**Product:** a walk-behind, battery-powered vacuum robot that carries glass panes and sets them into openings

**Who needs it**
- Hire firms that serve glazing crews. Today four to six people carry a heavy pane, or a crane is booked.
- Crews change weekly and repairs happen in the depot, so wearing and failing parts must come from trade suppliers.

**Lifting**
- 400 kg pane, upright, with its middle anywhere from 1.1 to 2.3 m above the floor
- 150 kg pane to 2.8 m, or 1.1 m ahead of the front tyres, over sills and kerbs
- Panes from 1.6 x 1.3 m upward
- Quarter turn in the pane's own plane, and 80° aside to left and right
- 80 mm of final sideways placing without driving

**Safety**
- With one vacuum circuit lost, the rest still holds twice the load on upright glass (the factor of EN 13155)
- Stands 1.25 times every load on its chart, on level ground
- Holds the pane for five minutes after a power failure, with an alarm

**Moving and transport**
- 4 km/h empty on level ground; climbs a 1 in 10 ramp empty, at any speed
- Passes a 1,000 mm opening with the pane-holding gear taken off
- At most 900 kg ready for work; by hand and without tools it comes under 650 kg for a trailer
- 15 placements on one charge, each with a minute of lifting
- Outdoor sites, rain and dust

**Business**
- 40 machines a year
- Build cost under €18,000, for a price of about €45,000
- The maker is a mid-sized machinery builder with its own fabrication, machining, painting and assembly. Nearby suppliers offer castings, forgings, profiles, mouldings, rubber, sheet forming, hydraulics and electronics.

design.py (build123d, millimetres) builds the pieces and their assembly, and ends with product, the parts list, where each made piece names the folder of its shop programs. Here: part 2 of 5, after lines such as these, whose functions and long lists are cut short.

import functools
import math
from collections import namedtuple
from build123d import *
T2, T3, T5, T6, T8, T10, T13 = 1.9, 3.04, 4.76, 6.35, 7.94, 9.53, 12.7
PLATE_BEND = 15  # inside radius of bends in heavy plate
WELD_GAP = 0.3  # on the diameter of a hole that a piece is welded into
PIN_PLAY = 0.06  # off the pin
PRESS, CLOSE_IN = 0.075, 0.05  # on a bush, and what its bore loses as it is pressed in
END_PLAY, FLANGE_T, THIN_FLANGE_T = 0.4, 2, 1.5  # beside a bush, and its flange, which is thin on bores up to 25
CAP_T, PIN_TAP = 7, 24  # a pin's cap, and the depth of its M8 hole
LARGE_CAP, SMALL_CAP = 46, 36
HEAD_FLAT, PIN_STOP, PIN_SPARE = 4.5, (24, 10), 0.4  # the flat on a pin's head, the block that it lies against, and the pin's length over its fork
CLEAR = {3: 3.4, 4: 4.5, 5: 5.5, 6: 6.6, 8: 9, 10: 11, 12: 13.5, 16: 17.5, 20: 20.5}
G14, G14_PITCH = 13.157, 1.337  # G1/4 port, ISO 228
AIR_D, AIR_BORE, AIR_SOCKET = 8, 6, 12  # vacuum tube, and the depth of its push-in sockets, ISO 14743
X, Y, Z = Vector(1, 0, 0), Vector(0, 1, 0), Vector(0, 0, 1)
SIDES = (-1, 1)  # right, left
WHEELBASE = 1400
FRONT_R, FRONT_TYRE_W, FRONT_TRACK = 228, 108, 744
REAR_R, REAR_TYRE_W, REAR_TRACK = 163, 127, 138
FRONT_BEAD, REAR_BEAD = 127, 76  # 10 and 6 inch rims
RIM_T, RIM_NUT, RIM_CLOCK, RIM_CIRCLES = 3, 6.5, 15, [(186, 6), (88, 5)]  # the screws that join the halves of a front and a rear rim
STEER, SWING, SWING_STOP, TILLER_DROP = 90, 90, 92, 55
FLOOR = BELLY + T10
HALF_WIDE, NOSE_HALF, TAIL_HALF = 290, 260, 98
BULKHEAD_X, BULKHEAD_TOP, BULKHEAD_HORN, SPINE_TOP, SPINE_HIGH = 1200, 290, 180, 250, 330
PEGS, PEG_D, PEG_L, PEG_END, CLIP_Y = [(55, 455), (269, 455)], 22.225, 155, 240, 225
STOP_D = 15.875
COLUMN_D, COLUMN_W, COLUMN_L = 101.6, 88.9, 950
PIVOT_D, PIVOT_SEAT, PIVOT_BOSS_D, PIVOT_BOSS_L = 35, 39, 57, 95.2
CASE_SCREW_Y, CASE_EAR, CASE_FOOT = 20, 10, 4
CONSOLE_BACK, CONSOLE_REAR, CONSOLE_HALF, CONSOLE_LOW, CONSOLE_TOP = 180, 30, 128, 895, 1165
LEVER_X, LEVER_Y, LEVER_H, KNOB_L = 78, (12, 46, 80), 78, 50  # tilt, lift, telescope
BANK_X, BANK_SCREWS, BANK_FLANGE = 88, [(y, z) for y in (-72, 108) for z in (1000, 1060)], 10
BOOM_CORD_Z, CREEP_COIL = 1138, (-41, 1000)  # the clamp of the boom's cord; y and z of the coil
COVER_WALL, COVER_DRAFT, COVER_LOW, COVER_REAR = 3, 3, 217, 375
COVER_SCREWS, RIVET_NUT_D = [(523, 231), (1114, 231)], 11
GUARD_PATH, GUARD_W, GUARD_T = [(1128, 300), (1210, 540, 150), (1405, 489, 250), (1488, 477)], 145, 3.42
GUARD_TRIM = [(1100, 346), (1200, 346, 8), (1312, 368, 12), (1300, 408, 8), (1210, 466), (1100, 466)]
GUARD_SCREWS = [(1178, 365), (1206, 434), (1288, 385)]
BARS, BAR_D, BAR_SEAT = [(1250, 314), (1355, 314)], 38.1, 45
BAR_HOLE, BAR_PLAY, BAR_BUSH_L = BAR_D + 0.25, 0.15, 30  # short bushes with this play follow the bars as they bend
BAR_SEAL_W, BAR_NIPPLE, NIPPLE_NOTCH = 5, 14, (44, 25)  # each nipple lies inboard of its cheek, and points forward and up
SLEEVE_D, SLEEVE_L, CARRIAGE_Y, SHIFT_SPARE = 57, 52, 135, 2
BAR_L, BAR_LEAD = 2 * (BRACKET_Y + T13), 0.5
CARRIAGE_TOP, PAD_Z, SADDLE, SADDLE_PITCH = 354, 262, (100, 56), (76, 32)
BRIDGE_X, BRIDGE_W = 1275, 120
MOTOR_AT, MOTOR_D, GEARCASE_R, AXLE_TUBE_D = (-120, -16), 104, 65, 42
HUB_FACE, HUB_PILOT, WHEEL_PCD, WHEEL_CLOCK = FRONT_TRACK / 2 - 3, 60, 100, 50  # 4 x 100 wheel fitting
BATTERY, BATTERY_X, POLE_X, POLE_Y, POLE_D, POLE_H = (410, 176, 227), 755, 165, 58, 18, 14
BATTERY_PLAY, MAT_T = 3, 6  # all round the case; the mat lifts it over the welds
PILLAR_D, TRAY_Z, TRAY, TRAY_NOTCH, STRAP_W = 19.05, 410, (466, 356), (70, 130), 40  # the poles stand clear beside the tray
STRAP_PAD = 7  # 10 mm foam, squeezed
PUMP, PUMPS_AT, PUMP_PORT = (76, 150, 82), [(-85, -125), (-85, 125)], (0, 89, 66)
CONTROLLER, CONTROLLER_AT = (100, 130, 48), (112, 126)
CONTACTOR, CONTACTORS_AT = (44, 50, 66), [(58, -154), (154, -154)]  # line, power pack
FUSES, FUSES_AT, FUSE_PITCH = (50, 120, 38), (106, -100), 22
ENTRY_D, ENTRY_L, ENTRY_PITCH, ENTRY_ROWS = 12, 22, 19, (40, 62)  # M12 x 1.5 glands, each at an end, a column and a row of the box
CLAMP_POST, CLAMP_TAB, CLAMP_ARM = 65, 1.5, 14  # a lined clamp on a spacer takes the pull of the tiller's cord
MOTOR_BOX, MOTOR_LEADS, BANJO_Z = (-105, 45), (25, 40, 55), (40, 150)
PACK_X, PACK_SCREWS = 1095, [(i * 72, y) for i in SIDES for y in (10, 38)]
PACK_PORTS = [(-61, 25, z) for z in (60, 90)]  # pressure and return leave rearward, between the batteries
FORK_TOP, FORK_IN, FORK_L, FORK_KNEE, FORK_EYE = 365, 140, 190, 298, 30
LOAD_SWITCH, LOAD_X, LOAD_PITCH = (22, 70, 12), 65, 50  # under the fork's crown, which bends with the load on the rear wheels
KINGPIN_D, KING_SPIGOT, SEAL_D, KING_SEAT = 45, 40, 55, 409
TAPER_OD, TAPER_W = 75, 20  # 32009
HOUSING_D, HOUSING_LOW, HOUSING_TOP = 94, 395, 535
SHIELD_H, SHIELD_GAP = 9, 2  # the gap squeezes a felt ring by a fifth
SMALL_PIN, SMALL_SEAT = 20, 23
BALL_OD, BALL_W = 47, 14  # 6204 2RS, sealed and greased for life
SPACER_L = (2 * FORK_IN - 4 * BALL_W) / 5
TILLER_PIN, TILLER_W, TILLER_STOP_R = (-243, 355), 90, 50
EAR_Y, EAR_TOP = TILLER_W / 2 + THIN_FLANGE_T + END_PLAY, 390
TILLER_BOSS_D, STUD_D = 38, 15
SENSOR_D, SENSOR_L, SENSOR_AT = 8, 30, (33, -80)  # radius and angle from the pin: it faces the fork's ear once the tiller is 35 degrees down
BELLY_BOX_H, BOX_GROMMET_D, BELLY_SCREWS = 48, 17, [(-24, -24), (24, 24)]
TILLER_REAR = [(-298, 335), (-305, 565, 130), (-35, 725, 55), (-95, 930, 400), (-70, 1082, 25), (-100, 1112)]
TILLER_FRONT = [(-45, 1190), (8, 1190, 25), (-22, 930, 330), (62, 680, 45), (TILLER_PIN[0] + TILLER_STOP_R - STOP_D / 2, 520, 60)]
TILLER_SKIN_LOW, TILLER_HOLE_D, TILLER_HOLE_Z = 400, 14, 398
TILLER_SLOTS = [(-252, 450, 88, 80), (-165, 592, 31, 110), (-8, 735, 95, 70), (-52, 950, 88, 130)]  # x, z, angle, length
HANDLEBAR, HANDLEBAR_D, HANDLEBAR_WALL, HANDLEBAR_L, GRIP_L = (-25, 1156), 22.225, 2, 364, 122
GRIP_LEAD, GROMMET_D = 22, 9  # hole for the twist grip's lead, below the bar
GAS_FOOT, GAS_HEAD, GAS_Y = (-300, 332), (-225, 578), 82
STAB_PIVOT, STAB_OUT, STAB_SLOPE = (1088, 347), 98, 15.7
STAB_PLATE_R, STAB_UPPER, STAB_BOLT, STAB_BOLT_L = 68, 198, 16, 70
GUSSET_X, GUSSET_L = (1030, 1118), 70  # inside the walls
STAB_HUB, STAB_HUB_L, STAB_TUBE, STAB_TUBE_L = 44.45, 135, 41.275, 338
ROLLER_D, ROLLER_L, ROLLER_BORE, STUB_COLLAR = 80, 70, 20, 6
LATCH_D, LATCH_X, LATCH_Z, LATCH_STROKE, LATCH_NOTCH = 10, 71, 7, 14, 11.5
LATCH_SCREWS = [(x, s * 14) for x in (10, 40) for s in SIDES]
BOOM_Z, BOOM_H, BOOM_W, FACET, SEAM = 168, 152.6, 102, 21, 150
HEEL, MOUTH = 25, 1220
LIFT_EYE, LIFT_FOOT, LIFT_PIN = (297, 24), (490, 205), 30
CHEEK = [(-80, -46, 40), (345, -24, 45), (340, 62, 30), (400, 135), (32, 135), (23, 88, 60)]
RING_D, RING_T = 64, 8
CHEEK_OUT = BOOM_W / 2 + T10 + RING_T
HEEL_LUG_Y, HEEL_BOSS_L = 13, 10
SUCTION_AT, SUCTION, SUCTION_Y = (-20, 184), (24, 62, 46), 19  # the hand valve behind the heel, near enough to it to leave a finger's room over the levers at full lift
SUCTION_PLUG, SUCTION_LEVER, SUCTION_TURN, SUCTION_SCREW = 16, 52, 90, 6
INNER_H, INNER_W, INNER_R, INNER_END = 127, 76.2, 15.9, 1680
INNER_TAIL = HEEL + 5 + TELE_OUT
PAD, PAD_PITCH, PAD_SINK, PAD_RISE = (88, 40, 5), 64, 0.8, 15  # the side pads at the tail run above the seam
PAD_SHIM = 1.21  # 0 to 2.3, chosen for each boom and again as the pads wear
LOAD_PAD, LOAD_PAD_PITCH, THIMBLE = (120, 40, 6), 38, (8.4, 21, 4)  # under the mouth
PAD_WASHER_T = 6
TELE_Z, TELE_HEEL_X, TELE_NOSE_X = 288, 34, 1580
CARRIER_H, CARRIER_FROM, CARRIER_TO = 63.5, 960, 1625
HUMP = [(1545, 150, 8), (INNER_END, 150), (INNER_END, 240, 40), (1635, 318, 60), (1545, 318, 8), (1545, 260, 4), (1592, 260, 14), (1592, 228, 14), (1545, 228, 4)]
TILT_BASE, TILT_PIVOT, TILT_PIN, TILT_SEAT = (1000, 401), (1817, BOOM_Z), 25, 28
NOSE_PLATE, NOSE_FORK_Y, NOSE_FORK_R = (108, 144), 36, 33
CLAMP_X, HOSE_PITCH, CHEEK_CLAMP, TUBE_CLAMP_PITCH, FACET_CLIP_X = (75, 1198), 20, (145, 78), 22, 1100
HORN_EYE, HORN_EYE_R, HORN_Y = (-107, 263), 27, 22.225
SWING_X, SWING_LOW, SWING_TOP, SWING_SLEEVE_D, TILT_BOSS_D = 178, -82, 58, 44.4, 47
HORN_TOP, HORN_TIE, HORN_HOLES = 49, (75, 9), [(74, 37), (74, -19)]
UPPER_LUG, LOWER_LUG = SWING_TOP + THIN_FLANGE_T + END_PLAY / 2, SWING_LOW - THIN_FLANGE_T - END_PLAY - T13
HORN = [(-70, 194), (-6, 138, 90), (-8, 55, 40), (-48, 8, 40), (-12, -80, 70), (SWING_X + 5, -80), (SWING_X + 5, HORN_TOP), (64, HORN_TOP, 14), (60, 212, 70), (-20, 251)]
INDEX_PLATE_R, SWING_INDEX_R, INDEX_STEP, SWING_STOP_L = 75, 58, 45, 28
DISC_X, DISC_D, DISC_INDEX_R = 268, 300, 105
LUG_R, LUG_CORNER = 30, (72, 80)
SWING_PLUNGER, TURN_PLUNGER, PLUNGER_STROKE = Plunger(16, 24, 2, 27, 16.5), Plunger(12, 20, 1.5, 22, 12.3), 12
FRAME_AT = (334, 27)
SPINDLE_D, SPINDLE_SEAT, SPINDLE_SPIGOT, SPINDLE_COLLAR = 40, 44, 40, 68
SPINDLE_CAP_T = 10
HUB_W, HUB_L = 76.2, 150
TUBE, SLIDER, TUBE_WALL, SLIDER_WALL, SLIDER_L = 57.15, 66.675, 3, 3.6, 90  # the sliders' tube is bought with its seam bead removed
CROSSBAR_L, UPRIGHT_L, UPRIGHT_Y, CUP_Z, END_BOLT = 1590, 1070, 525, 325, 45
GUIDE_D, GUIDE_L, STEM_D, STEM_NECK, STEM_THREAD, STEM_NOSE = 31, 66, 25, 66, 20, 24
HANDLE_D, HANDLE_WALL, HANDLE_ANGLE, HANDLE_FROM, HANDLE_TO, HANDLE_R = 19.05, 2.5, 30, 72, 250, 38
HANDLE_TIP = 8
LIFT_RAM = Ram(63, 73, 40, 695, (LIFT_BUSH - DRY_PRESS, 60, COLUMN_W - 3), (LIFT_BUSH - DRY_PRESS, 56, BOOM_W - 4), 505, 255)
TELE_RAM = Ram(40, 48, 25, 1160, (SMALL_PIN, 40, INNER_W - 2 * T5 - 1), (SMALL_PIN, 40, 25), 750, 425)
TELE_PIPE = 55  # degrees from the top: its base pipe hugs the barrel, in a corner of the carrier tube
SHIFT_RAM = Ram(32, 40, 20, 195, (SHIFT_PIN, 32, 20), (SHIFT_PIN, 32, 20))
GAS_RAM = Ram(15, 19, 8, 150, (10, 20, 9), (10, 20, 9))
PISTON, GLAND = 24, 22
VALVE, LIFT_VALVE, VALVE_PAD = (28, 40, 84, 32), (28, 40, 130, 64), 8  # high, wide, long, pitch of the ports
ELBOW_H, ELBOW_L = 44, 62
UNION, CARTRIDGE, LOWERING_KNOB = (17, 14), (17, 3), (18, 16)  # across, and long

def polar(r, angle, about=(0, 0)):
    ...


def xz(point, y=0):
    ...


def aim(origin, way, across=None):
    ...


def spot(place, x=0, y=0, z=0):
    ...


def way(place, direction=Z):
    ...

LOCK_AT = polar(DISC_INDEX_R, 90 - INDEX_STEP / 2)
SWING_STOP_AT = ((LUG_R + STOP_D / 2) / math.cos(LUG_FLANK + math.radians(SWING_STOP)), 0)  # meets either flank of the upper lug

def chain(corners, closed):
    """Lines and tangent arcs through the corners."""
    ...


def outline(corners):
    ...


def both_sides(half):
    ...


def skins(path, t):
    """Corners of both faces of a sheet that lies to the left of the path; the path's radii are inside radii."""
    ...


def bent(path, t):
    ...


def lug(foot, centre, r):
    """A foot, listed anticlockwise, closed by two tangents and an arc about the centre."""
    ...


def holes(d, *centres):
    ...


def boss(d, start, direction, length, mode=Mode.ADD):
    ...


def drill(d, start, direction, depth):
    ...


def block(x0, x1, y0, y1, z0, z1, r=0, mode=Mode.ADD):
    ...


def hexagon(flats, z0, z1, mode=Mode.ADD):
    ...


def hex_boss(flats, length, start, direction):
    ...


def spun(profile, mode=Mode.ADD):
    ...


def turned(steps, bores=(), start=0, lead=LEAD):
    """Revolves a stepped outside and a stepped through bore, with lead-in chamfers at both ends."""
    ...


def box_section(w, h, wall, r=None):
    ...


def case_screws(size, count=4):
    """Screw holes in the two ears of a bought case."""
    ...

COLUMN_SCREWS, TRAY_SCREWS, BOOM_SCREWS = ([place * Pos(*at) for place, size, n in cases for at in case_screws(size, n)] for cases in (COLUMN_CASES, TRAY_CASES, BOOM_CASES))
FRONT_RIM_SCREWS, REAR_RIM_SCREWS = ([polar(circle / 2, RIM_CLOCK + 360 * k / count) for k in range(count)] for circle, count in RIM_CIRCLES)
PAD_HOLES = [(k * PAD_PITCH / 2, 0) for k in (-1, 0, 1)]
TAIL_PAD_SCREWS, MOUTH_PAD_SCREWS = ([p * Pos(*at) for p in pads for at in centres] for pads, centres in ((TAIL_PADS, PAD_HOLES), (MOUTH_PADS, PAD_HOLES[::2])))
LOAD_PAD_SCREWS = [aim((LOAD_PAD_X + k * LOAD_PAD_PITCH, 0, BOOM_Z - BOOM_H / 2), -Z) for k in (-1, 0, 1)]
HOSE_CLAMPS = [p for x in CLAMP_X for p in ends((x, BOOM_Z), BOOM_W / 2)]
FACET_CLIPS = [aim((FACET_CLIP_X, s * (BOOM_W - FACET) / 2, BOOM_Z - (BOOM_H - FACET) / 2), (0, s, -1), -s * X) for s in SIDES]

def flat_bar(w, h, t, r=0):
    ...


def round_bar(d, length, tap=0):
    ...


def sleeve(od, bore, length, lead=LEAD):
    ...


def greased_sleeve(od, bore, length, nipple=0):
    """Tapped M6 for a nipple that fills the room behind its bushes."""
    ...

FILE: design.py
def make_right_mudguard():
    with BuildPart() as p:
        extrude(Plane.XZ * bent(GUARD_PATH, GUARD_T), GUARD_W)
        for end, y, r in ((GUARD_PATH[0], -GUARD_W, 70), (GUARD_PATH[0], 0, 48), (GUARD_PATH[-1], -GUARD_W, 62), (GUARD_PATH[-1], 0, 30)):
            fillet(min(p.edges(), key=lambda e: (e.center() - xz(end, y)).length), r)
    return p.part


def make_left_mudguard():
    return mirror(make_right_mudguard(), Plane.XZ)


def make_mudguard_flange():
    with BuildPart() as p:
        with BuildSketch():
            add(outline([*GUARD_PATH[:2], GUARD_PATH[2][:2], (GUARD_PATH[2][0], GUARD_PATH[0][1])]))
            add(outline(GUARD_TRIM), mode=Mode.INTERSECT)
            holes(7.5, *GUARD_SCREWS)
        extrude(amount=GUARD_T)
    return p.part


# ---- Side-shift carriage
def make_carriage_cheek():
    rear, front, seat = BULKHEAD_X + T10 + 2, WHEELBASE + SADDLE[0] / 2 - 6, PAD_Z + T13
    with BuildPart() as p:
        with BuildSketch():
            add(outline([(rear, seat, 20), (front, seat), (front, seat + 10), (BARS[1][0] + 16, CARRIAGE_TOP, 30), (rear, CARRIAGE_TOP)]))
            holes(SLEEVE_D + WELD_GAP, *BARS)
        extrude(amount=T10)
    return p.part


def make_carriage_sleeve():
    return greased_sleeve(SLEEVE_D, BAR_SEAT, SLEEVE_L, -BAR_NIPPLE)


def make_carriage_bridge():
    with BuildPart() as p:
        with BuildSketch():
            RectangleRounded(BRIDGE_W, 2 * CARRIAGE_Y, 3)
            with Locations(*[(BARS[0][0] + CARRIAGE_TOP + T13 / 2 - BARS[0][1] - BRIDGE_X, s * CARRIAGE_Y) for s in SIDES]):
                RectangleRounded(NIPPLE_NOTCH[0], 2 * NIPPLE_NOTCH[1], 6, mode=Mode.SUBTRACT)  # for the grease gun
        extrude(amount=T13)
    return p.part


def make_axle_saddle():
    with BuildPart() as p:
        with BuildSketch():
            RectangleRounded(*SADDLE, 5)
            with GridLocations(*SADDLE_PITCH, 2, 2):
                Circle(4, mode=Mode.SUBTRACT)
        extrude(amount=T13)
    return p.part


def make_guide_bar():
    with BuildPart() as p:
        turned([(BAR_D, BAR_L)], lead=BAR_LEAD)
        drill(8, (0, 0, 0), Z, PIN_TAP)
        drill(8, (0, 0, BAR_L), -Z, PIN_TAP)
    return p.part


# ---- Steering fork and tiller
def make_steering_fork():
    half, low = FORK_IN + T10, REAR_R - FORK_EYE
    with BuildPart() as p:
        extrude(Plane.YZ * bent([(half, low - 1), (half, FORK_TOP, PLATE_BEND), (-half, FORK_TOP, PLATE_BEND), (-half, low - 1)], T10), FORK_L / 2, both=True)
        with BuildSketch(Plane.XZ):
            shoulder = [(58, FORK_KNEE - 14), (FORK_L / 2, FORK_KNEE, 10), (FORK_L / 2, FORK_TOP + 1)]
            add(lug([*shoulder, *[(-c[0], *c[1:]) for c in shoulder[::-1]]], (0, REAR_R), FORK_EYE))
            holes(SMALL_PIN, (0, REAR_R))
        extrude(amount=half + 1, both=True, mode=Mode.INTERSECT)
        drill(KING_SPIGOT + WELD_GAP, (0, 0, FORK_TOP), -Z, T10)
        for s in SIDES:
            drill(6, (LOAD_X, s * LOAD_PITCH / 2, FORK_TOP), -Z, T10)
    return p.part


def make_kingpin():  # M45 x 1.5 at the top
    with BuildPart() as p:
        turned([(KING_SPIGOT, T10), (SEAL_D, KING_SEAT - FORK_TOP), (KINGPIN_D, HOUSING_TOP + 3 - KING_SEAT), (KINGPIN_D - 2.4, 4), (KINGPIN_D, 16)], start=-T10)
    return p.part


def make_kingpin_shield():
    with BuildPart() as p:
        turned([(SEAL_D, SHIELD_GAP), (HOUSING_D, SHIELD_H - SHIELD_GAP)], [(KINGPIN_D + 0.3, SHIELD_H)])
    return p.part


def make_right_ear():
    with BuildPart() as p:
        with BuildSketch():
            add(lug([(-FORK_L / 2 - 14, FORK_TOP - 24), (-FORK_L / 2 - 1, FORK_TOP), (50, FORK_TOP), (25, EAR_TOP, 10), (-FORK_L / 2 - 40, EAR_TOP)], TILLER_PIN, 24))
            holes(SMALL_PIN, TILLER_PIN)
            holes(STOP_D + WELD_GAP, polar(TILLER_STOP_R, 0, TILLER_PIN))
        extrude(amount=T10)
    return p.part


def make_left_ear():  # with the arm for the gas spring
    ear = make_right_ear()
    with BuildPart() as p:
        add(ear)
        extrude(lug([polar(22, 270, TILLER_PIN), polar(22, 120, TILLER_PIN)], GAS_FOOT, 19), T10)
        drill(SMALL_PIN, TILLER_PIN, Z, T10)
        drill(STUD_D + WELD_GAP, GAS_FOOT, Z, T10)
    return p.part


def make_tiller_stop():
    return round_bar(STOP_D, 2 * (EAR_Y + T10))


def make_gas_spring_stud():
    with BuildPart() as p:
        turned([(STUD_D, GAS_Y - 4.75 - EAR_Y), (GAS_RAM.eye[0] - 0.2, 9.5), (6.2, 2.5), (8, 11)])
    return p.part


def make_gas_spring_post():  # stock bar, welded into both sides of the tiller
    with BuildPart() as p:
        turned([(STOP_D, GAS_Y - 4.75 + TILLER_W / 2), (GAS_RAM.eye[0] - 0.2, 9.5), (6.2, 2.5), (8, 11)])
    return p.part


def make_wheel_spacer():
    return sleeve(26, SMALL_PIN + 0.5, SPACER_L, 0.4)


def make_tiller_side():
    toe = -TILLER_DROP - math.degrees(math.asin(STOP_D / 2 / TILLER_STOP_R))
    foot = (TILLER_FRONT[-1][0], TILLER_PIN[1] - 1)
    front, rear = skins([foot, *TILLER_FRONT[::-1]], T3)[0], skins(TILLER_REAR[::-1], T3)[0]
    heel = [(*polar(58, -100, TILLER_PIN), 30), (*polar(64, toe, TILLER_PIN), 3), (*polar(40, toe, TILLER_PIN), 3), polar(40, -25, TILLER_PIN)]
    with BuildPart() as p:
        with BuildSketch():
            add(outline(front + rear + heel))
            holes(TILLER_BOSS_D + WELD_GAP, TILLER_PIN)
            holes(HANDLEBAR_D + WELD_GAP, HANDLEBAR)
            holes(STOP_D + WELD_GAP, GAS_HEAD)
            holes(SENSOR_D, polar(*SENSOR_AT, TILLER_PIN))
            holes(GROMMET_D, (HANDLEBAR[0], HANDLEBAR[1] - GRIP_LEAD))
            for x, z, angle, length in TILLER_SLOTS:
                with Locations((x, z)):
                    SlotOverall(length, 18, rotation=angle, mode=Mode.SUBTRACT)
        extrude(amount=T3)
    return p.part


def make_tiller_back():
    with BuildPart() as p:
        extrude(Plane.XZ * bent([(-95, 1107), *TILLER_REAR[-2::-1]], T3), TILLER_W / 2 - T3, both=True)
        foot, rise = xz(TILLER_REAR[0]), (xz(TILLER_REAR[1]) - xz(TILLER_REAR[0])).normalized()
        drill(TILLER_HOLE_D, foot + rise * (TILLER_HOLE_Z - foot.Z) + rise.cross(Y) * T3, Y.cross(rise), 3 * T3)
    return p.part


def make_tiller_front():
    path = [(TILLER_FRONT[-1][0], TILLER_SKIN_LOW), *TILLER_FRONT[:0:-1], (TILLER_FRONT[0][0] + 5, TILLER_FRONT[0][1])]
    with BuildPart() as p:
        extrude(Plane.XZ * bent(path, T3), TILLER_W / 2 - T3, both=True)
    return p.part


def make_tiller_head_plate():
    with BuildPart() as p:
        with BuildSketch():
            Rectangle(TILLER_W - 2 * T3, round(math.dist(TILLER_REAR[-1], TILLER_FRONT[0])) - 3)
            holes(5, *BELLY_SCREWS)
            holes(BOX_GROMMET_D, (0, 0))
        extrude(amount=T6)
    return p.part


def make_tiller_boss():
    return sleeve(TILLER_BOSS_D, SMALL_SEAT, TILLER_W)


def make_handlebar():
    with BuildPart() as p:
        with BuildSketch():
            Circle(HANDLEBAR_D / 2)
            Circle(HANDLEBAR_D / 2 - HANDLEBAR_WALL, mode=Mode.SUBTRACT)
        extrude(amount=HANDLEBAR_L)
    return p.part


# ---- Stabilisers
def make_stabiliser_plate():
    wall = STAB_PIVOT[1] - HALF_WIDE
    with BuildPart() as p:
        with BuildSketch():
            add(lug([(52, wall), (-STAB_PLATE_R - 2, wall)], (0, 0), STAB_PLATE_R))
            holes(STAB_BOLT, (0, 0))
            for angle in (-STAB_OUT, 180):
                with Locations(polar(STAB_PLATE_R, angle)):
                    Rectangle(2 * LATCH_STROKE, LATCH_NOTCH, rotation=angle, mode=Mode.SUBTRACT)
        extrude(amount=T13)
    return p.part


def make_wall_gusset():  # leads the upper plate's thrust into the floor
    high = COVER_LOW - 2 - FLOOR
    with BuildPart() as p:
        extrude(outline([(6, 0), (GUSSET_L, 0), (GUSSET_L, 10), (14, high), (0, high), (0, 6)]), T10)
    return p.part


def make_stabiliser_hub():
    with BuildPart() as p:
        with BuildSketch(Plane.YZ.offset(-22)):
            Rectangle(STAB_HUB, STAB_HUB)
        extrude(amount=STAB_HUB_L + 22)
        drill(STAB_BOLT, (0, 0, STAB_HUB / 2), -Z, STAB_HUB)
        for x, y in LATCH_SCREWS:
            drill(5, (LATCH_X + x, y, STAB_HUB / 2), -Z, 14)
    return p.part


def make_stabiliser_arm():
    with BuildPart() as p:
        with BuildSketch(Plane.XY.offset(STAB_TUBE_L)):
            box_section(STAB_TUBE, STAB_TUBE, TUBE_WALL)
        extrude(amount=-STAB_TUBE_L - 10)
        split(bisect_by=Plane(Rot(0, -STAB_SLOPE, 0)))
    return p.part


def make_roller_stub():  # M16 at the end
    with BuildPart() as p:
        turned([(35, 20), (41, STUB_COLLAR - 2), (28, 2), (ROLLER_BORE - 0.02, ROLLER_L + 1), (16, 2), (13, 3.5), (16, 15.5)], start=-20)
    return p.part


def make_stabiliser_roller():
    r, bore = ROLLER_D / 2, ROLLER_BORE / 2
    with BuildPart() as p:
        spun([(bore + 1, 0), (r - 4, 0), (r, 4), (r, ROLLER_L - 4), (r - 4, ROLLER_L), (bore + 1, ROLLER_L), (bore, ROLLER_L - 1), (bore, 1)])
    return p.part


# ---- Boom
def boom_shell(up):
    """The upper (1) or lower (-1) half of the outer boom; the two are welded along both sides."""
    y, z = up * BOOM_W / 2, BOOM_Z + up * BOOM_H / 2
    half = [(y, SEAM), (y, z - up * FACET, PLATE_BEND), (y - up * FACET, z, PLATE_BEND)]
    with BuildPart() as p:
        extrude(Plane.YZ.offset(HEEL) * bent([*half, *[(-c[0], *c[1:]) for c in half[::-1]]], T6), MOUTH - HEEL)
        for d, places in ((8, LOAD_PAD_SCREWS), (6, MOUTH_PAD_SCREWS + HOSE_CLAMPS), (5, FACET_CLIPS + BOOM_SCREWS)):
            for place in places:
                drill(d, spot(place), -way(place), T6)
    return p.part


def make_boom_top():
    return boom_shell(1)


def make_boom_bottom():
    return boom_shell(-1)


def make_heel_plate():
    y, z = BOOM_W / 2 - T6 / 2, BOOM_H / 2 - T6 / 2
    with BuildPart() as p:
        with BuildSketch():
            add(outline(both_sides([(-y, z - FACET + 2, 18), (FACET - 2 - y, z, 18), (y - FACET + 2, z, 18), (y, z - FACET + 2, 18)])))
            holes(10, (0, 11 - z))  # drain
        extrude(amount=T5)
    return p.part


def make_valve_bracket():  # its origin lies over the suction valve
    root = HEEL - T5 - SUCTION_AT[0]
    with BuildPart() as p:
        with BuildSketch():
            add(outline(both_sides([(-15, SUCTION[1] / 2 + 6, 8), (root, SUCTION[1] / 2 + 6)])))
            holes(22, *[(0, s * SUCTION_Y) for s in SIDES])
            holes(CLEAR[5], *[(s * SUCTION_SCREW, 0) for s in SIDES])
        extrude(amount=T3)
    return p.part


def make_boom_cheek():
    with BuildPart() as p:
        with BuildSketch():
            add(outline(CHEEK))
            holes(PIVOT_D, (0, 0))
            holes(LIFT_PIN, LIFT_EYE)
            holes(5, *[(CHEEK_CLAMP[0], CHEEK_CLAMP[1] + s * TUBE_CLAMP_PITCH / 2) for s in SIDES])
        extrude(amount=T10)
    return p.part


def make_pivot_ring():
    return sleeve(RING_D, PIVOT_D, RING_T)


def make_lift_ring():
    return sleeve(RING_D, LIFT_PIN, RING_T)


def pin_lug(foot, centre, r, pin, t):
    with BuildPart() as p:
        with BuildSketch():
            add(lug(foot, centre, r))
            holes(pin, centre)
        extrude(amount=t)
    return p.part


def make_heel_lug():
    top = BOOM_Z + BOOM_H / 2
    return pin_lug([(HEEL, top), (HEEL + 88, top), (HEEL + 84, top + 10), (HEEL + 48, top + 20)], (TELE_HEEL_X, TELE_Z), 21, SMALL_PIN, T8)


def make_tilt_lug():
    top = TELE_Z + CARRIER_H / 2
    return pin_lug([(CARRIER_FROM + 6, top), (CARRIER_FROM + 135, top), (CARRIER_FROM + 130, top + 10), (CARRIER_FROM + 78, top + 30)], TILT_BASE, 25, TILT_PIN, T10)


def make_nose_fork():
    return pin_lug([(INNER_END + T13, BOOM_Z + 38), (INNER_END + T13, BOOM_Z - 66)], TILT_PIVOT, NOSE_FORK_R, TILT_PIN, T13)


def make_inner_boom():
    with BuildPart() as p:
        with BuildSketch(Plane.YZ.offset(INNER_TAIL)):
            box_section(INNER_W, INNER_H, T6, INNER_R)
        extrude(amount=INNER_END - INNER_TAIL)
        for screw in TAIL_PAD_SCREWS:
            drill(5, spot(screw) - Z * BOOM_Z, -way(screw), T6)
    return p.part


def make_carrier_tube():
    with BuildPart() as p:
        with BuildSketch(Plane.YZ.offset(CARRIER_FROM)):
            box_section(INNER_W, CARRIER_H, T5)
        extrude(amount=CARRIER_TO - CARRIER_FROM)
        drill(SMALL_PIN, (TELE_NOSE_X, -INNER_W / 2, 0), Y, INNER_W)
    return p.part


def make_hump_plate():
    with BuildPart() as p:
        with BuildSketch():
            add(outline(HUMP))
            holes(SMALL_PIN, (TELE_NOSE_X, TELE_Z))
            holes(26, (INNER_END - 42, BOOM_Z + 10))  # plug weld
        extrude(amount=T8)
    return p.part


def make_nose_plate():
    return flat_bar(*NOSE_PLATE, T13, 14)


def make_tail_pad():
    with BuildPart() as p:
        with BuildSketch():
            RectangleRounded(*PAD[:2], 4)
        extrude(amount=PAD[2])
        with Locations(*[(*at, PAD[2]) for at in PAD_HOLES]):
            CounterSinkHole(CLEAR[5] / 2, 1.12 * 5 + PAD_SINK, counter_sink_angle=90)
    return p.part


def pierced_pad(size, t, d, centres):
    with BuildPart() as p:
        with BuildSketch():
            RectangleRounded(*size[:2], 4)
            holes(d, *centres)
        extrude(amount=t)
    return p.part


def make_mouth_pad():  # guides the inner boom above and beside, located by the tips of its screws
    return pierced_pad(PAD, PAD[2], 6.3, PAD_HOLES[::2])


def make_pad_shim():
    return pierced_pad(PAD, PAD_SHIM, 6.3, PAD_HOLES)


def make_load_pad():  # carries the inner boom; steel thimbles on its screws take the drag
    return pierced_pad(LOAD_PAD, LOAD_PAD[2], THIMBLE[1] + 0.2, [(k * LOAD_PAD_PITCH, 0) for k in (-1, 0, 1)])


def make_pad_washer():
    return sleeve(27, CLEAR[6], PAD_WASHER_T, 0.4)


# ---- Pins, caps and bushes
def pin(d, length, play=PIN_PLAY):
    """A plain pin, tapped M8 at both ends for its caps."""
    with BuildPart() as p:
        turned([(d - play, length)], start=-length / 2)
        for s in SIDES:
            drill(8, (0, 0, s * length / 2), -s * Z, PIN_TAP if length > 3 * PIN_TAP else length / 2)
    return p.part


def headed_pin(d, grip, head):
    """Tapped M8 for a cap on the right; the flat on its head keeps it from turning in its fork"""
    with BuildPart() as p:
        turned([(d - PIN_PLAY, grip + PIN_SPARE), (head, CAP_T)], start=-grip - PIN_SPARE)
        drill(8, (0, 0, -grip - PIN_SPARE), Z, PIN_TAP)
        block(-head, HEAD_FLAT - head / 2, -head, head, 0, CAP_T, mode=Mode.SUBTRACT)
    return p.part


def make_pin_stop():
    return flat_bar(*PIN_STOP, T6, 1)


def make_boom_pin():
    return headed_pin(PIVOT_D, 2 * CHEEK_OUT, LARGE_CAP)


def make_lift_eye_pin():
    return headed_pin(LIFT_PIN, 2 * CHEEK_OUT, LARGE_CAP)


def make_lift_foot_pin():
    return headed_pin(LIFT_PIN, COLUMN_W + 2 * T13, LARGE_CAP)


def make_heel_pin():
    return pin(SMALL_PIN, 2 * (HEEL_LUG_Y + T8 + HEEL_BOSS_L))


def make_heel_boss():
    return sleeve(38, SMALL_PIN, HEEL_BOSS_L)


def make_tilt_eye_pin():
    return headed_pin(TILT_PIN, 2 * (HORN_Y + T10), SMALL_CAP)


def make_tilt_pin():
    return headed_pin(TILT_PIN, 2 * (NOSE_FORK_Y + T13), SMALL_CAP)


def make_swing_pin():
    return pin(TILT_PIN, UPPER_LUG + T13 - LOWER_LUG)


def make_tiller_pin():
    return pin(SMALL_PIN, 2 * (EAR_Y + T10))


def make_rear_axle():  # short of the fork's width, so that its caps clamp the spacers and inner rings
    return pin(SMALL_PIN, 2 * (FORK_IN + T10) - 1.2, 0.01)


def make_ring_pin():
    grip = INNER_W + 2 * T8 + END_PLAY
    with BuildPart() as p:
        turned([(30, 5), (SMALL_PIN - 0.1, grip + 13)], start=-5)
        drill(5, (0, -SMALL_PIN, grip + 5.6), Y, 2 * SMALL_PIN)
    return p.part


def cap(d):
    with BuildPart() as p:
        turned([(d, CAP_T)])
        with Locations((0, 0, CAP_T)):
            CounterSinkHole(CLEAR[8] / 2, 1.12 * 8, counter_sink_angle=90)  # ISO 10642 M8
    return p.part


def make_large_cap():
    return cap(LARGE_CAP)


def make_small_cap():
    return cap(SMALL_CAP)


def bush(bore, seat, length, flange, t=FLANGE_T):
    """A flanged bush; the flange stands on z = 0."""
    with BuildPart() as p:
        turned([(seat + PRESS, length), (flange, t)], [(bore + CLOSE_IN, length + t)], -length, 0.5)
    return p.part


def make_pivot_bush():
    return bush(PIVOT_D, PIVOT_SEAT, 24, 47)


def make_head_bush():
    return bush(TILT_PIN, TILT_SEAT, 20, 35, THIN_FLANGE_T)


def make_tiller_bush():
    return bush(SMALL_PIN, SMALL_SEAT, 20, 30, THIN_FLANGE_T)


def make_carriage_bush():  # runs on stock shafting, so the play is in the bore
    return bush(BAR_D + BAR_PLAY, BAR_SEAT, BAR_BUSH_L, 53)


def make_hub_bush():
    return bush(SPINDLE_D, SPINDLE_SEAT, 24, 53)


# ---- Head
def make_horn_plate():
    with BuildPart() as p:
        with BuildSketch():
            add(lug(HORN, HORN_EYE, HORN_EYE_R))
            holes(TILT_PIN, HORN_EYE)
            holes(TILT_BOSS_D + WELD_GAP, (0, 0))
            holes(STOP_D + WELD_GAP, HORN_TIE)
            holes(CLEAR[6], *HORN_HOLES)
        extrude(amount=T10)
    return p.part


def make_horn_tie():
    return round_bar(STOP_D, 2 * (HORN_Y + T10) + 6)


def make_tilt_boss():
    return greased_sleeve(TILT_BOSS_D, TILT_SEAT, 2 * (NOSE_FORK_Y - THIN_FLANGE_T - END_PLAY))


def make_swing_sleeve():
    return greased_sleeve(SWING_SLEEVE_D, TILT_SEAT, SWING_TOP - SWING_LOW)


def make_index_plate():
    with BuildPart() as p:
        with BuildSketch():
            Circle(INDEX_PLATE_R)
            holes(SWING_SLEEVE_D + WELD_GAP, (0, 0))
            holes(STOP_D + WELD_GAP, SWING_STOP_AT)
            holes(SWING_PLUNGER.hole, *[polar(SWING_INDEX_R, a) for a in range(-SWING, SWING + 1, INDEX_STEP)])
        extrude(amount=T8)
    return p.part


def make_swing_stop():
    return round_bar(STOP_D, SWING_STOP_L)


def make_lower_lug():
    return pin_lug(both_sides([LUG_CORNER, (DISC_X - SWING_X, LUG_CORNER[1])])[::-1], (0, 0), LUG_R, TILT_PIN, T13)


def make_upper_lug():
    blank = make_lower_lug()
    with BuildPart() as p:
        add(blank)
        drill(SWING_PLUNGER.thread, (SWING_INDEX_R, 0, 0), Z, T13)
    return p.part


def make_index_disc():
    with BuildPart() as p:
        with BuildSketch():
            Circle(DISC_D / 2)
            holes(SPINDLE_SPIGOT + WELD_GAP, (0, 0))
            with PolarLocations(DISC_INDEX_R, 360 // INDEX_STEP, INDEX_STEP / 2):
                Circle(TURN_PLUNGER.hole / 2, mode=Mode.SUBTRACT)
        extrude(amount=T13)
    return p.part

def make_spindle():
    journal = HUB_W + 2 * FLANGE_T + END_PLAY
    collar = FRAME_AT[0] - journal / 2 - DISC_X - T13
    with BuildPart() as p:
        turned([(SPINDLE_SPIGOT, T13), (SPINDLE_COLLAR, collar), (SPINDLE_D - PIN_PLAY, journal)], [(CLEAR[16], T13 + collar + journal)])
    return p.part


def make_spindle_cap():
    return sleeve(SPINDLE_COLLAR, CLEAR[16], SPINDLE_CAP_T)


# ---- Suction frame
def make_frame_hub():
    with BuildPart() as p:
        Box(HUB_L, HUB_W, HUB_W)
        Hole(SPINDLE_SEAT / 2)
        drill(6, (0, 0, 0), Y, HUB_W)  # grease nipple
    return p.part


def make_index_arm():
    with BuildPart() as p:
        with BuildSketch():
            add(lug([polar(100, 48), (*polar(136, 58), 14), (*polar(140, 93), 60), (*polar(136, 128), 14), polar(100, 138)], (0, 0), 52))
            holes(SPINDLE_COLLAR + 4, (0, 0))
            holes(TURN_PLUNGER.thread, LOCK_AT)
        extrude(amount=T13)
    return p.part


def make_frame_handle():
    with BuildPart() as p:
        with BuildSketch(Plane.XY.offset(HANDLE_FROM)):
            Circle(HANDLE_D / 2)
            Circle(HANDLE_D / 2 - HANDLE_WALL, mode=Mode.SUBTRACT)
        corner = HANDLE_TO + HANDLE_R
        sweep(path=Plane.XZ * chain([(0, HANDLE_FROM), (0, corner, HANDLE_R), (-HANDLE_R - HANDLE_TIP, corner)], False))
    return p.part


def square_tube(size, length):
    with BuildPart() as p:
        with BuildSketch():
            box_section(size, size, TUBE_WALL)
        extrude(amount=length)
    return p.part


def make_crossbar_half():
    length = (CROSSBAR_L - HUB_L) / 2
    tube = square_tube(TUBE, length)
    with BuildPart() as p:
        add(tube)
        drill(CLEAR[8], (0, -TUBE / 2, length - END_BOLT), Y, TUBE)
        drill(CLEAR[10], (-TUBE / 2, 0, UPRIGHT_Y - HUB_L / 2), X, TUBE_WALL)
    return p.part


def make_upright_half():
    tube = square_tube(TUBE, (UPRIGHT_L - SLIDER) / 2)
    with BuildPart() as p:
        add(tube)
        drill(CLEAR[10], (-TUBE / 2, 0, CUP_Z - SLIDER / 2), X, TUBE_WALL)
    return p.part


def make_slider():
    with BuildPart() as p:
        with BuildSketch():
            box_section(SLIDER, SLIDER, SLIDER_WALL)
        extrude(amount=SLIDER_L / 2, both=True)
        drill(CLEAR[10], (SLIDER / 2, 0, 0), -X, SLIDER_WALL)
    return p.part


def make_stem_guide():
    return sleeve(GUIDE_D, CLEAR[STEM_THREAD], GUIDE_L)


def make_cup_stem():  # M20 x 1.5 at both ends, sealed and locked in the cup with anaerobic sealant; G1/4 in the tail; bored through for the vacuum
    shank = GUIDE_L - 6
    steps = [(STEM_THREAD, 17), (17.6, 3), (STEM_THREAD, shank), (STEM_D, STEM_NECK), (17.6, 3), (STEM_THREAD, STEM_NOSE - 3)]
    with BuildPart() as p:
        turned(steps, start=-shank - 20)
        Hole(11.8 / 2)
        drill(G14, (0, 0, -shank - 20), Z, 14)
    return p.part


# ---- Standard parts
FLATS = {3: 5.5, 5: 8, 6: 10, 8: 13, 10: 16, 12: 18, 16: 24, 20: 30}
KEY = {3: 2.5, 5: 4, 6: 5, 8: 6}


def cap_screw(d, length):  # ISO 4762
    with BuildPart() as p:
        turned([(d, length), ({3: 5.5, 5: 8.5, 6: 10, 8: 13}[d], d)], start=-length, lead=d / 12)
        hexagon(KEY[d], 0.45 * d, d, Mode.SUBTRACT)
    return p.part


def hex_bolt(d, length):  # ISO 4017
    with BuildPart() as p:
        boss(d, (0, 0, 0), -Z, length)
        hexagon(FLATS[d], 0, {8: 5.3, 10: 6.4, 12: 7.5, 16: 10}[d])
    return p.part


def sunk_screw(d, length):  # ISO 10642
    with BuildPart() as p:
        spun([(0, 0), (1.12 * d, 0), (d / 2, -0.62 * d), (d / 2, -length), (0, -length)])
        hexagon(KEY[d] - 1, -0.44 * d, 0, Mode.SUBTRACT)
    return p.part


def button_screw(d, length):  # ISO 7380
    with BuildPart() as p:
        spun([(0, -length), (d / 2, -length), (d / 2, 0), (0.875 * d, 0), (0.875 * d, 0.15 * d), (0.35 * d, 0.55 * d), (0, 0.55 * d)])
        hexagon(KEY[d] - 1, 0.22 * d, 0.55 * d, Mode.SUBTRACT)
    return p.part


def nut(d, high, insert=0, flats=0):
    with BuildPart() as p:
        hexagon(flats or FLATS[d], 0, high)
        if insert:
            boss(0.88 * FLATS[d], (0, 0, high), Z, insert)
        drill(d, (0, 0, 0), Z, high + insert)
    return p.part


def make_roller_nut():  # DIN 1587 M16
    with BuildPart() as p:
        spun([(0, 0), (11.4, 0), (11.4, 32, 11), (0, 32)])
        hexagon(FLATS[16], 0, 12.8)
        drill(16, (0, 0, 0), Z, 19.2)
    return p.part


def ring(bore, od, t):
    with BuildPart() as p:
        spun([(bore / 2, 0), (od / 2, 0), (od / 2, t), (bore / 2, t)])
    return p.part


def shoulder_screw(d, length, thread, thread_l):  # ISO 7379
    with BuildPart() as p:
        turned([(thread, thread_l), (d - 0.05, length), (1.5 * d, 0.7 * d)], start=-length - thread_l, lead=0.6)
        hexagon(d / 2, 0.25 * d, 0.7 * d, Mode.SUBTRACT)
    return p.part


def make_taper_cone():  # 32009 with its rollers; the back face is z = 0
    with BuildPart() as p:
        spun([(KINGPIN_D / 2, 0), (34.9, 0), (31.4, TAPER_W - 1), (KINGPIN_D / 2, TAPER_W - 1)])
    return p.part


def make_taper_cup():
    with BuildPart() as p:
        spun([(34.95, 0), (TAPER_OD / 2, 0), (TAPER_OD / 2, TAPER_W), (31.27, TAPER_W)])
    return p.part


def make_kingpin_nut():  # KM9
    with BuildPart() as p:
        turned([(65, 10)], [(KINGPIN_D, 10)])
        with PolarLocations(32.5, 4):
            Box(5, 6, 30, mode=Mode.SUBTRACT)
    return p.part


def make_rivet_nut():
    with BuildPart() as p:
        turned([(RIVET_NUT_D, 8.7), (15, 2), (RIVET_NUT_D, 3.8), (13, 0.7)], [(8, 15.2)], -15.2, 0.2)
    return p.part


def make_grease_nipple():  # DIN 71412 A
    with BuildPart() as p:
        spun([(0, -5), (3, -5), (3, 3), (2.2, 5), (3.25, 8), (2, 10), (0, 10)])
        hexagon(7, 0, 3)
    return p.part


def standoff(d, length, stud):
    with BuildPart() as p:
        hexagon(FLATS[d], 0, length)
        boss(d, (0, 0, 0), -Z, stud)
        drill(d, (0, 0, length), -Z, d + 5)
    return p.part


def make_cable_gland():
    with BuildPart() as p:
        spun([(0, -8), (ENTRY_D / 2, -8), (ENTRY_D / 2, 5.5), (8.3, 5.5), (8.3, 17), (ENTRY_D / 2, ENTRY_L), (0, ENTRY_L)])
        hexagon(15, 0, 3.5)
        Hole(3.5)
    return p.part


def make_breather():
    with BuildPart() as p:
        turned([(ENTRY_D, 8), (15, 8)], start=-8)
        hexagon(15, 0, 3.5)
    return p.part


def make_pin_cover():  # stretched over a pin's cap
    r = SMALL_CAP / 2
    with BuildPart() as p:
        spun([(r - 0.3, 1), (r + 2, 1), (r + 2, 18, 12), (0, 18), (0, 16), (r - 1.5, 16, 8), (r - 1.5, CAP_T), (r - 0.3, CAP_T)])
    return p.part


def cable_clamp(d):  # DIN 3016, rubber lined; the cable runs along x
    centre = Vector(-6, -d / 2 - CLAMP_ARM, d / 2 + CLAMP_TAB)
    with BuildPart() as p:
        block(-6, 6, centre.Y + 1, 7, 0, CLAMP_TAB)
        boss(d + 4, centre, X, 12)
        split(bisect_by=Plane.XY)
        drill(d, centre, X, 12)
        drill(CLEAR[5], (0, 0, 0), Z, CLAMP_TAB)
    return p.part


def make_spring_clip():
    r = PEG_D / 2 + 2
    path = chain([(0, -42), (0, 66, 17), (-44, 52, 17), (-r, 16, 8), (-r, -12, 8), (-r - 20, -36)], False)
    with BuildPart() as p:
        with BuildSketch(Plane(origin=(0, -42, 0), z_dir=Y)):
            Circle(2)
        sweep(path=path)
    return p.part


def make_linch_pin():
    with BuildPart() as p:
        boss(4.9, (0, -22, 0), Y, 36)
        block(-5, 5, SMALL_PIN / 2, 24, -2.5, 12)
        with Locations((0, 0, 9.3)):
            Torus(20, 1.7)
    return p.part


def grommet(hole, wall):
    with BuildPart() as p:
        turned([(hole + 1.6, 1.5), (hole, wall), (hole + 4, 1.5)], [(hole - 4, wall + 3)], -wall - 1.5, 0.4)
    return p.part


def make_handle_plug():
    with BuildPart() as p:
        turned([(HANDLE_D - 2 * HANDLE_WALL + 0.08, HANDLE_TIP), (HANDLE_D, 2)], start=-HANDLE_TIP)
    return p.part


def make_tube_plug():
    with BuildPart() as p:
        block(-TUBE / 2, TUBE / 2, -TUBE / 2, TUBE / 2, 0, 5, 2 * TUBE_WALL)
        with BuildSketch():
            box_section(TUBE - 2 * TUBE_WALL + 0.08, TUBE - 2 * TUBE_WALL + 0.08, 3, TUBE_WALL + 0.5)
        extrude(amount=-22)
    return p.part


# ---- Wheels and transaxle
def tyre_section(r, wide, bead):
    half = [(bead, 38), (bead + 12, 38), ((r + bead) / 2 - 6, wide / 2 + 2, 45), (r - 5, wide / 2 - 5, 18), (r, 16, 150)]
    return [*half, *[(c[0], -c[1], *c[2:]) for c in half[::-1]]]


def make_front_tyre():  # 4.00-10
    with BuildPart() as p:
        spun(tyre_section(FRONT_R, FRONT_TYRE_W, FRONT_BEAD))
        for z in (-26, -9, 9, 26):
            spun([(FRONT_R - 6, z - 2), (FRONT_R + 1, z - 2), (FRONT_R + 1, z + 2), (FRONT_R - 6, z + 2)], Mode.SUBTRACT)
        with Locations((0, 0, -45), (0, 0, 45)), PolarLocations(FRONT_R, 48):
            Box(30, 4, 30, mode=Mode.SUBTRACT)
    return p.part


def make_rear_tyre():  # 13 x 5.00-6, block tread
    blocks = 24
    with BuildPart() as tread:
        for row, z in enumerate((-46, -23, 0, 23, 46)):
            face = Plane.YZ.offset(REAR_R - 26) * outline([(-17, z), (-6, z - 13), (6, z - 13), (17, z), (6, z + 13), (-6, z + 13)])
            extrude([Rot(0, 0, 360 / blocks * (k + row / 2)) * face for k in range(blocks)], 28)
        spun(tyre_section(REAR_R, REAR_TYRE_W, REAR_BEAD), Mode.INTERSECT)
    with BuildPart() as p:
        spun(tyre_section(REAR_R - 6, REAR_TYRE_W + 1, REAR_BEAD))
        add(tread.part)
    return p.part


def split_rim(bead, screws):
    """Two pressed halves back to back, with a nut welded behind the hole of each screw that joins them."""
    half = [(0, RIM_T), (bead - 16, RIM_T, 8), (bead - 13, 22, 4), (bead - 2.5, 25, 3), (bead - 2.5, 40.5, 2), (bead + 12, 44), (bead + 12, 38), (bead, 38), (bead, 22), (bead - 11, 19)]
    spun([*half, *[(c[0], -c[1], *c[2:]) for c in half[::-1]]])
    for at in screws:
        hex_boss(FLATS[8], RIM_NUT, (*at, -RIM_T), -Z)
        drill(8, (*at, -RIM_T), -Z, RIM_NUT)
        drill(CLEAR[8], (*at, -RIM_T), Z, 2 * RIM_T)


def make_front_rim():
    with BuildPart() as p:
        split_rim(FRONT_BEAD, FRONT_RIM_SCREWS)
        boss(8, (-108, -35, 2), (0.5, 0, 1), 30)  # valve
        Hole(HUB_PILOT / 2 + 0.1)
        with PolarLocations(WHEEL_PCD / 2, 4, WHEEL_CLOCK):
            Hole(CLEAR[12] / 2)
    return p.part


def make_rear_rim():
    first = SPACER_L / 2 - REAR_TRACK / 2
    length = SPACER_L + 2 * BALL_W
    with BuildPart() as p:
        split_rim(REAR_BEAD, REAR_RIM_SCREWS)
        boss(58, (0, 0, first), Z, length)
        drill(BALL_OD - 6, (0, 0, first), Z, length)
        drill(BALL_OD - 0.02, (0, 0, first), Z, BALL_W)
        drill(BALL_OD - 0.02, (0, 0, first + length), -Z, BALL_W)
    return p.part


def make_transaxle():
    pad = PAD_Z - FRONT_R
    with BuildPart() as p:
        boss(AXLE_TUBE_D, (0, 15 - HUB_FACE, 0), Y, 2 * HUB_FACE - 30)
        with BuildSketch(Plane.XZ.offset(42)):
            add(lug([polar(54, 100, MOTOR_AT), polar(54, 280, MOTOR_AT)], (0, 0), GEARCASE_R))
            with Locations(MOTOR_AT):
                Circle(MOTOR_D / 2 + 4)
        extrude(amount=60)
        boss(MOTOR_D, xz(MOTOR_AT, -42), Y, 165)
        boss(86, xz(MOTOR_AT, 123), Y, 36)  # brake
        block(MOTOR_BOX[0] - 12, MOTOR_BOX[0] + 12, MOTOR_LEADS[0] - 10, MOTOR_LEADS[-1] + 10, 0, MOTOR_BOX[1], 4)
        for s in SIDES:
            block(-SADDLE[0] / 2, SADDLE[0] / 2, s * CARRIAGE_Y - SADDLE[1] / 2, s * CARRIAGE_Y + SADDLE[1] / 2, pad - 14, pad, 5)
            with Locations((0, s * CARRIAGE_Y, pad)), GridLocations(*SADDLE_PITCH, 2, 2):
                Hole(CLEAR[8] / 2, 14)
            boss(56, (0, s * (HUB_FACE - 15), 0), -s * Y, 40)
            drill(30.1, (0, s * HUB_FACE, 0), -s * Y, 200)
            drill(42.1, (0, s * (HUB_FACE - 24.9), 0), -s * Y, 26.2)
    return p.part


def make_drive_hub():  # half shaft, bearing and flange of the transaxle
    with BuildPart() as p:
        turned([(30, 148), (42, 26), (30, 11), (128, 14), (HUB_PILOT, 16), (34, 12)], start=-199)
        with PolarLocations(WHEEL_PCD / 2, 4, WHEEL_CLOCK):
            Hole(6)
    return p.part


# ---- Hydraulics
def ram_eye(pin_d, od, wide):
    boss(od, (0, -wide / 2, 0), Y, wide)
    drill(pin_d, (0, -wide, 0), Y, 2 * wide)


def barrel(ram, span):
    """Its origin is the base eye, and z points to the rod."""
    gland, root, deep = ram.barrel - GLAND, ram.base[1] / 2 + 8, span[-1] - span[0] + PISTON
    with BuildPart() as p:
        turned([(ram.od, ram.barrel - root)], start=root, lead=1.5)
        boss(min(ram.rod, ram.base[2] - 1), (0, 0, 0), Z, root)
        ram_eye(*ram.base)
        if ram.valve:
            seat, pipe = ram.od / 2 + VALVE_PAD, ram.od / 2 + VALVE_PAD + 10
            boss(26, (0, 0, ram.valve), -X, seat)
            for z in (ram.foot, gland - 30):
                if ram is TELE_RAM and z == ram.foot:
                    corner = Vector(*polar(ram.od / 2 + 5, TELE_PIPE - 180))
                    boss(12, (0, 0, z), corner, corner.length + 5)
                    boss(8, corner + Z * z, Z, ram.valve - z)
                    block(1 - seat, 0, corner.Y - 5, 0, ram.valve - 7, ram.valve + 7, 3)
                else:
                    boss(16, (0, 0, z), -X, pipe + 7)
                    toward, run = Z * math.copysign(1, ram.valve - z), abs(ram.valve - z) - (LIFT_VALVE if ram is LIFT_RAM else VALVE)[2] / 2
                    boss(9, (-pipe, 0, z), toward, run)
                    hex_boss(*UNION, Vector(-pipe, 0, z) + toward * run, -toward)
            drill(G14, (-seat, 0, ram.valve), X, VALVE_PAD + 1)
        if ram is SHIFT_RAM:
            for z in BANJO_Z:
                boss(16, (0, 0, z), Y, ram.od / 2 + 16)
        drill(ram.bore, (0, 0, gland), -Z, deep)
        drill(ram.rod + 0.1, (0, 0, gland), Z, GLAND)
    return p.part


def piston_rod(ram, span):
    """Its origin is the rod eye."""
    length = span[-1] - ram.barrel + GLAND
    with BuildPart() as p:
        boss(ram.rod, (0, 0, -ram.eye[1] / 2 - 2), -Z, length - ram.eye[1] / 2 - 2)
        boss(min(ram.rod, ram.eye[2] - 1), (0, 0, 0), -Z, ram.eye[1] / 2 + 2)
        boss(ram.bore - 0.1, (0, 0, -length), -Z, PISTON)
        ram_eye(*ram.eye)
    return p.part


def valve_ports(size, on_top=False):
    high, wide, _, pitch = size
    return [Pos(0, s * pitch / 2, high) if on_top else aim((-wide / 2, s * pitch / 2, high / 2), -X) for s in SIDES]


def holding_valve(size, on_top=False):
    high, wide, long, _ = size
    with BuildPart() as p:
        block(-wide / 2, wide / 2, -long / 2, long / 2, 0, high, 3)
        boss(G14, (0, 0, 0), -Z, VALVE_PAD)
        for mouth in valve_ports(size, on_top):
            drill(G14, spot(mouth), -way(mouth), 11)
    return p.part


def make_lift_valve():
    high, wide, _, pitch = LIFT_VALVE
    body = holding_valve(LIFT_VALVE)
    with BuildPart() as p:
        add(body)
        for s in SIDES:
            hex_boss(*CARTRIDGE, (0, s * pitch / 2, high), Z)
        boss(LOWERING_KNOB[0], (wide / 2, 0, high / 2), X, LOWERING_KNOB[1])  # held in, it lets the boom sink through an orifice, without current
    return p.part


def make_hose_elbow():  # an adaptor, a swivel nut, a swept tube and the crimped ferrule
    with BuildPart() as p:
        with BuildSketch():
            Circle(4.5)
        sweep(path=Plane.XZ * chain([(0, 0), (0, ELBOW_H, 16), (ELBOW_L, ELBOW_H)], False))
        boss(G14, (0, 0, 0), -Z, 8)
        hexagon(19, 0, 7)
        hexagon(17, 10, 24)
        boss(15, (ELBOW_L, 0, ELBOW_H), -X, 32)
    return p.part


def make_power_pack():
    with BuildPart() as p:
        block(-85, 85, 0, 55, 0, 6, 4)  # foot
        block(-55, 55, -5, 55, 6, 150)  # manifold with relief valve and return filter
        block(-88, 88, -225, -5, 6, 200, 18)  # tank
        boss(42, (-45, -120, 200), Z, 22)  # filler
        boss(115, (0, 55, 82), Y, 170)  # motor
        for mouth in PACK_PORTS:
            boss(20, mouth, X, 10)
        for s in SIDES:
            boss(10, (s * 16, 195, 130), Z, 22)  # motor studs
        for at in PACK_SCREWS:
            drill(CLEAR[8], at, Z, 6)
    return p.part


def make_valve_bank():  # its origin is under the console
    face, low, high = CONSOLE_BACK - T6, BANK_SCREWS[0][1] - 20, BANK_SCREWS[1][1] + 20
    pitch = LEVER_Y[1] - LEVER_Y[0]
    with BuildPart() as p:
        block(face - BANK_FLANGE, face, BANK_SCREWS[0][0] - 8, BANK_SCREWS[-1][0] + 8, low, high)
        block(BANK_X - 20, face - BANK_FLANGE, LEVER_Y[0] - 2 * pitch, LEVER_Y[-1] + pitch / 2, low, high)
        for y in (LEVER_Y[0] - pitch, *LEVER_Y):
            block(BANK_X - 15, BANK_X + 20, y - 14, y + 14, high, high + 8, 4)  # spring cap
            boss(30, (BANK_X + 58, y, low), -Z, 55)  # twin coil
            for x in (BANK_X - 8, BANK_X + 20):
                boss(18, (x, y, low), -Z, 30)  # work ports
        for x in (BANK_X - 8, BANK_X + 20):
            boss(18, (x, LEVER_Y[0] - 2 * pitch + 11, low), -Z, 30)  # pressure and return
        boss(30, (BANK_X - 20, *CREEP_COIL), -X, 30)  # without current it passes a fifth of the flow
        for y, z in BANK_SCREWS:
            drill(CLEAR[6], (face, y, z), -X, BANK_FLANGE)
    return p.part


# ---- Electrics
def case(size, count=4, r=4, high=0):
    """A bought unit's case on its two ears."""
    w, length = size[0] / 2, size[1] / 2
    ear = CASE_SCREW_Y + 8 if count == 4 else 9
    block(-ear, ear, -length - CASE_EAR - 7, length + CASE_EAR + 7, 0, CASE_FOOT, 3)
    block(-w, w, -length, length, 0, high or size[2], r)
    for at in case_screws(size, count):
        drill(CLEAR[5], at, Z, CASE_FOOT)


def make_battery():
    long, wide, high = BATTERY
    with BuildPart() as p:
        block(-long / 2, long / 2, -wide / 2, wide / 2, 0, high, 8)
        chamfer(p.edges().group_by(Axis.Z)[-1], 3)
        for s in SIDES:
            boss(POLE_D, (s * POLE_X, POLE_Y, high), Z, POLE_H)
    return p.part


def pole_clamp(size):  # with its insulating cover
    wide, long, high = size
    with BuildPart() as p:
        block(-wide / 2, long - wide / 2, -wide / 2, wide / 2, 0, high, 5)
        drill(POLE_D, (0, 0, 0), Z, POLE_H)
    return p.part


def make_battery_mat():
    with BuildPart() as p:
        Box(BATTERY[0] - 16, BATTERY[1] - 16, MAT_T, align=(Align.CENTER, Align.CENTER, Align.MIN))
    return p.part


def make_battery_band():  # 5 mm foam round the foot of the case, squeezed into its play
    with BuildPart() as p:
        with BuildSketch():
            box_section(BATTERY[0] + 2 * BATTERY_PLAY, BATTERY[1] + 2 * BATTERY_PLAY, BATTERY_PLAY, 8 + BATTERY_PLAY)
        extrude(amount=STRAP_W)
    return p.part


def make_strap_pad():
    with BuildPart() as p:
        Box(STRAP_W, BATTERY[1] - 16, STRAP_PAD, align=(Align.CENTER, Align.CENTER, Align.MIN))
    return p.part


def make_vacuum_pump():
    with BuildPart() as p:
        case(PUMP, high=10)
        block(-34, 34, 15, 73, 10, PUMP[2], 8)
        boss(62, (0, -73, 39), Y, 88)
        boss(14, PUMP_PORT, -Y, 16)
        drill(AIR_D, PUMP_PORT, -Y, AIR_SOCKET)
    return p.part


def make_traction_controller():
    with BuildPart() as p:
        case(CONTROLLER)
        with Locations((-30, 0, CONTROLLER[2])), GridLocations(1, 30, 1, 4):
            Cylinder(6, 16)
    return p.part


def make_contactor():
    with BuildPart() as p:
        case(CONTACTOR, 2)
        with Locations((0, 0, CONTACTOR[2])), GridLocations(1, 26, 1, 2):
            Cylinder(5, 16)
    return p.part


def make_fuse_block():
    with BuildPart() as p:
        case(FUSES, 2, high=FUSES[2] - 10)
        with Locations((0, 0, FUSES[2] - 10)), GridLocations(1, FUSE_PITCH, 1, 5):
            Box(36, 14, 20)
    return p.part


def small_case(size):
    with BuildPart() as p:
        case(size, 2)
    return p.part
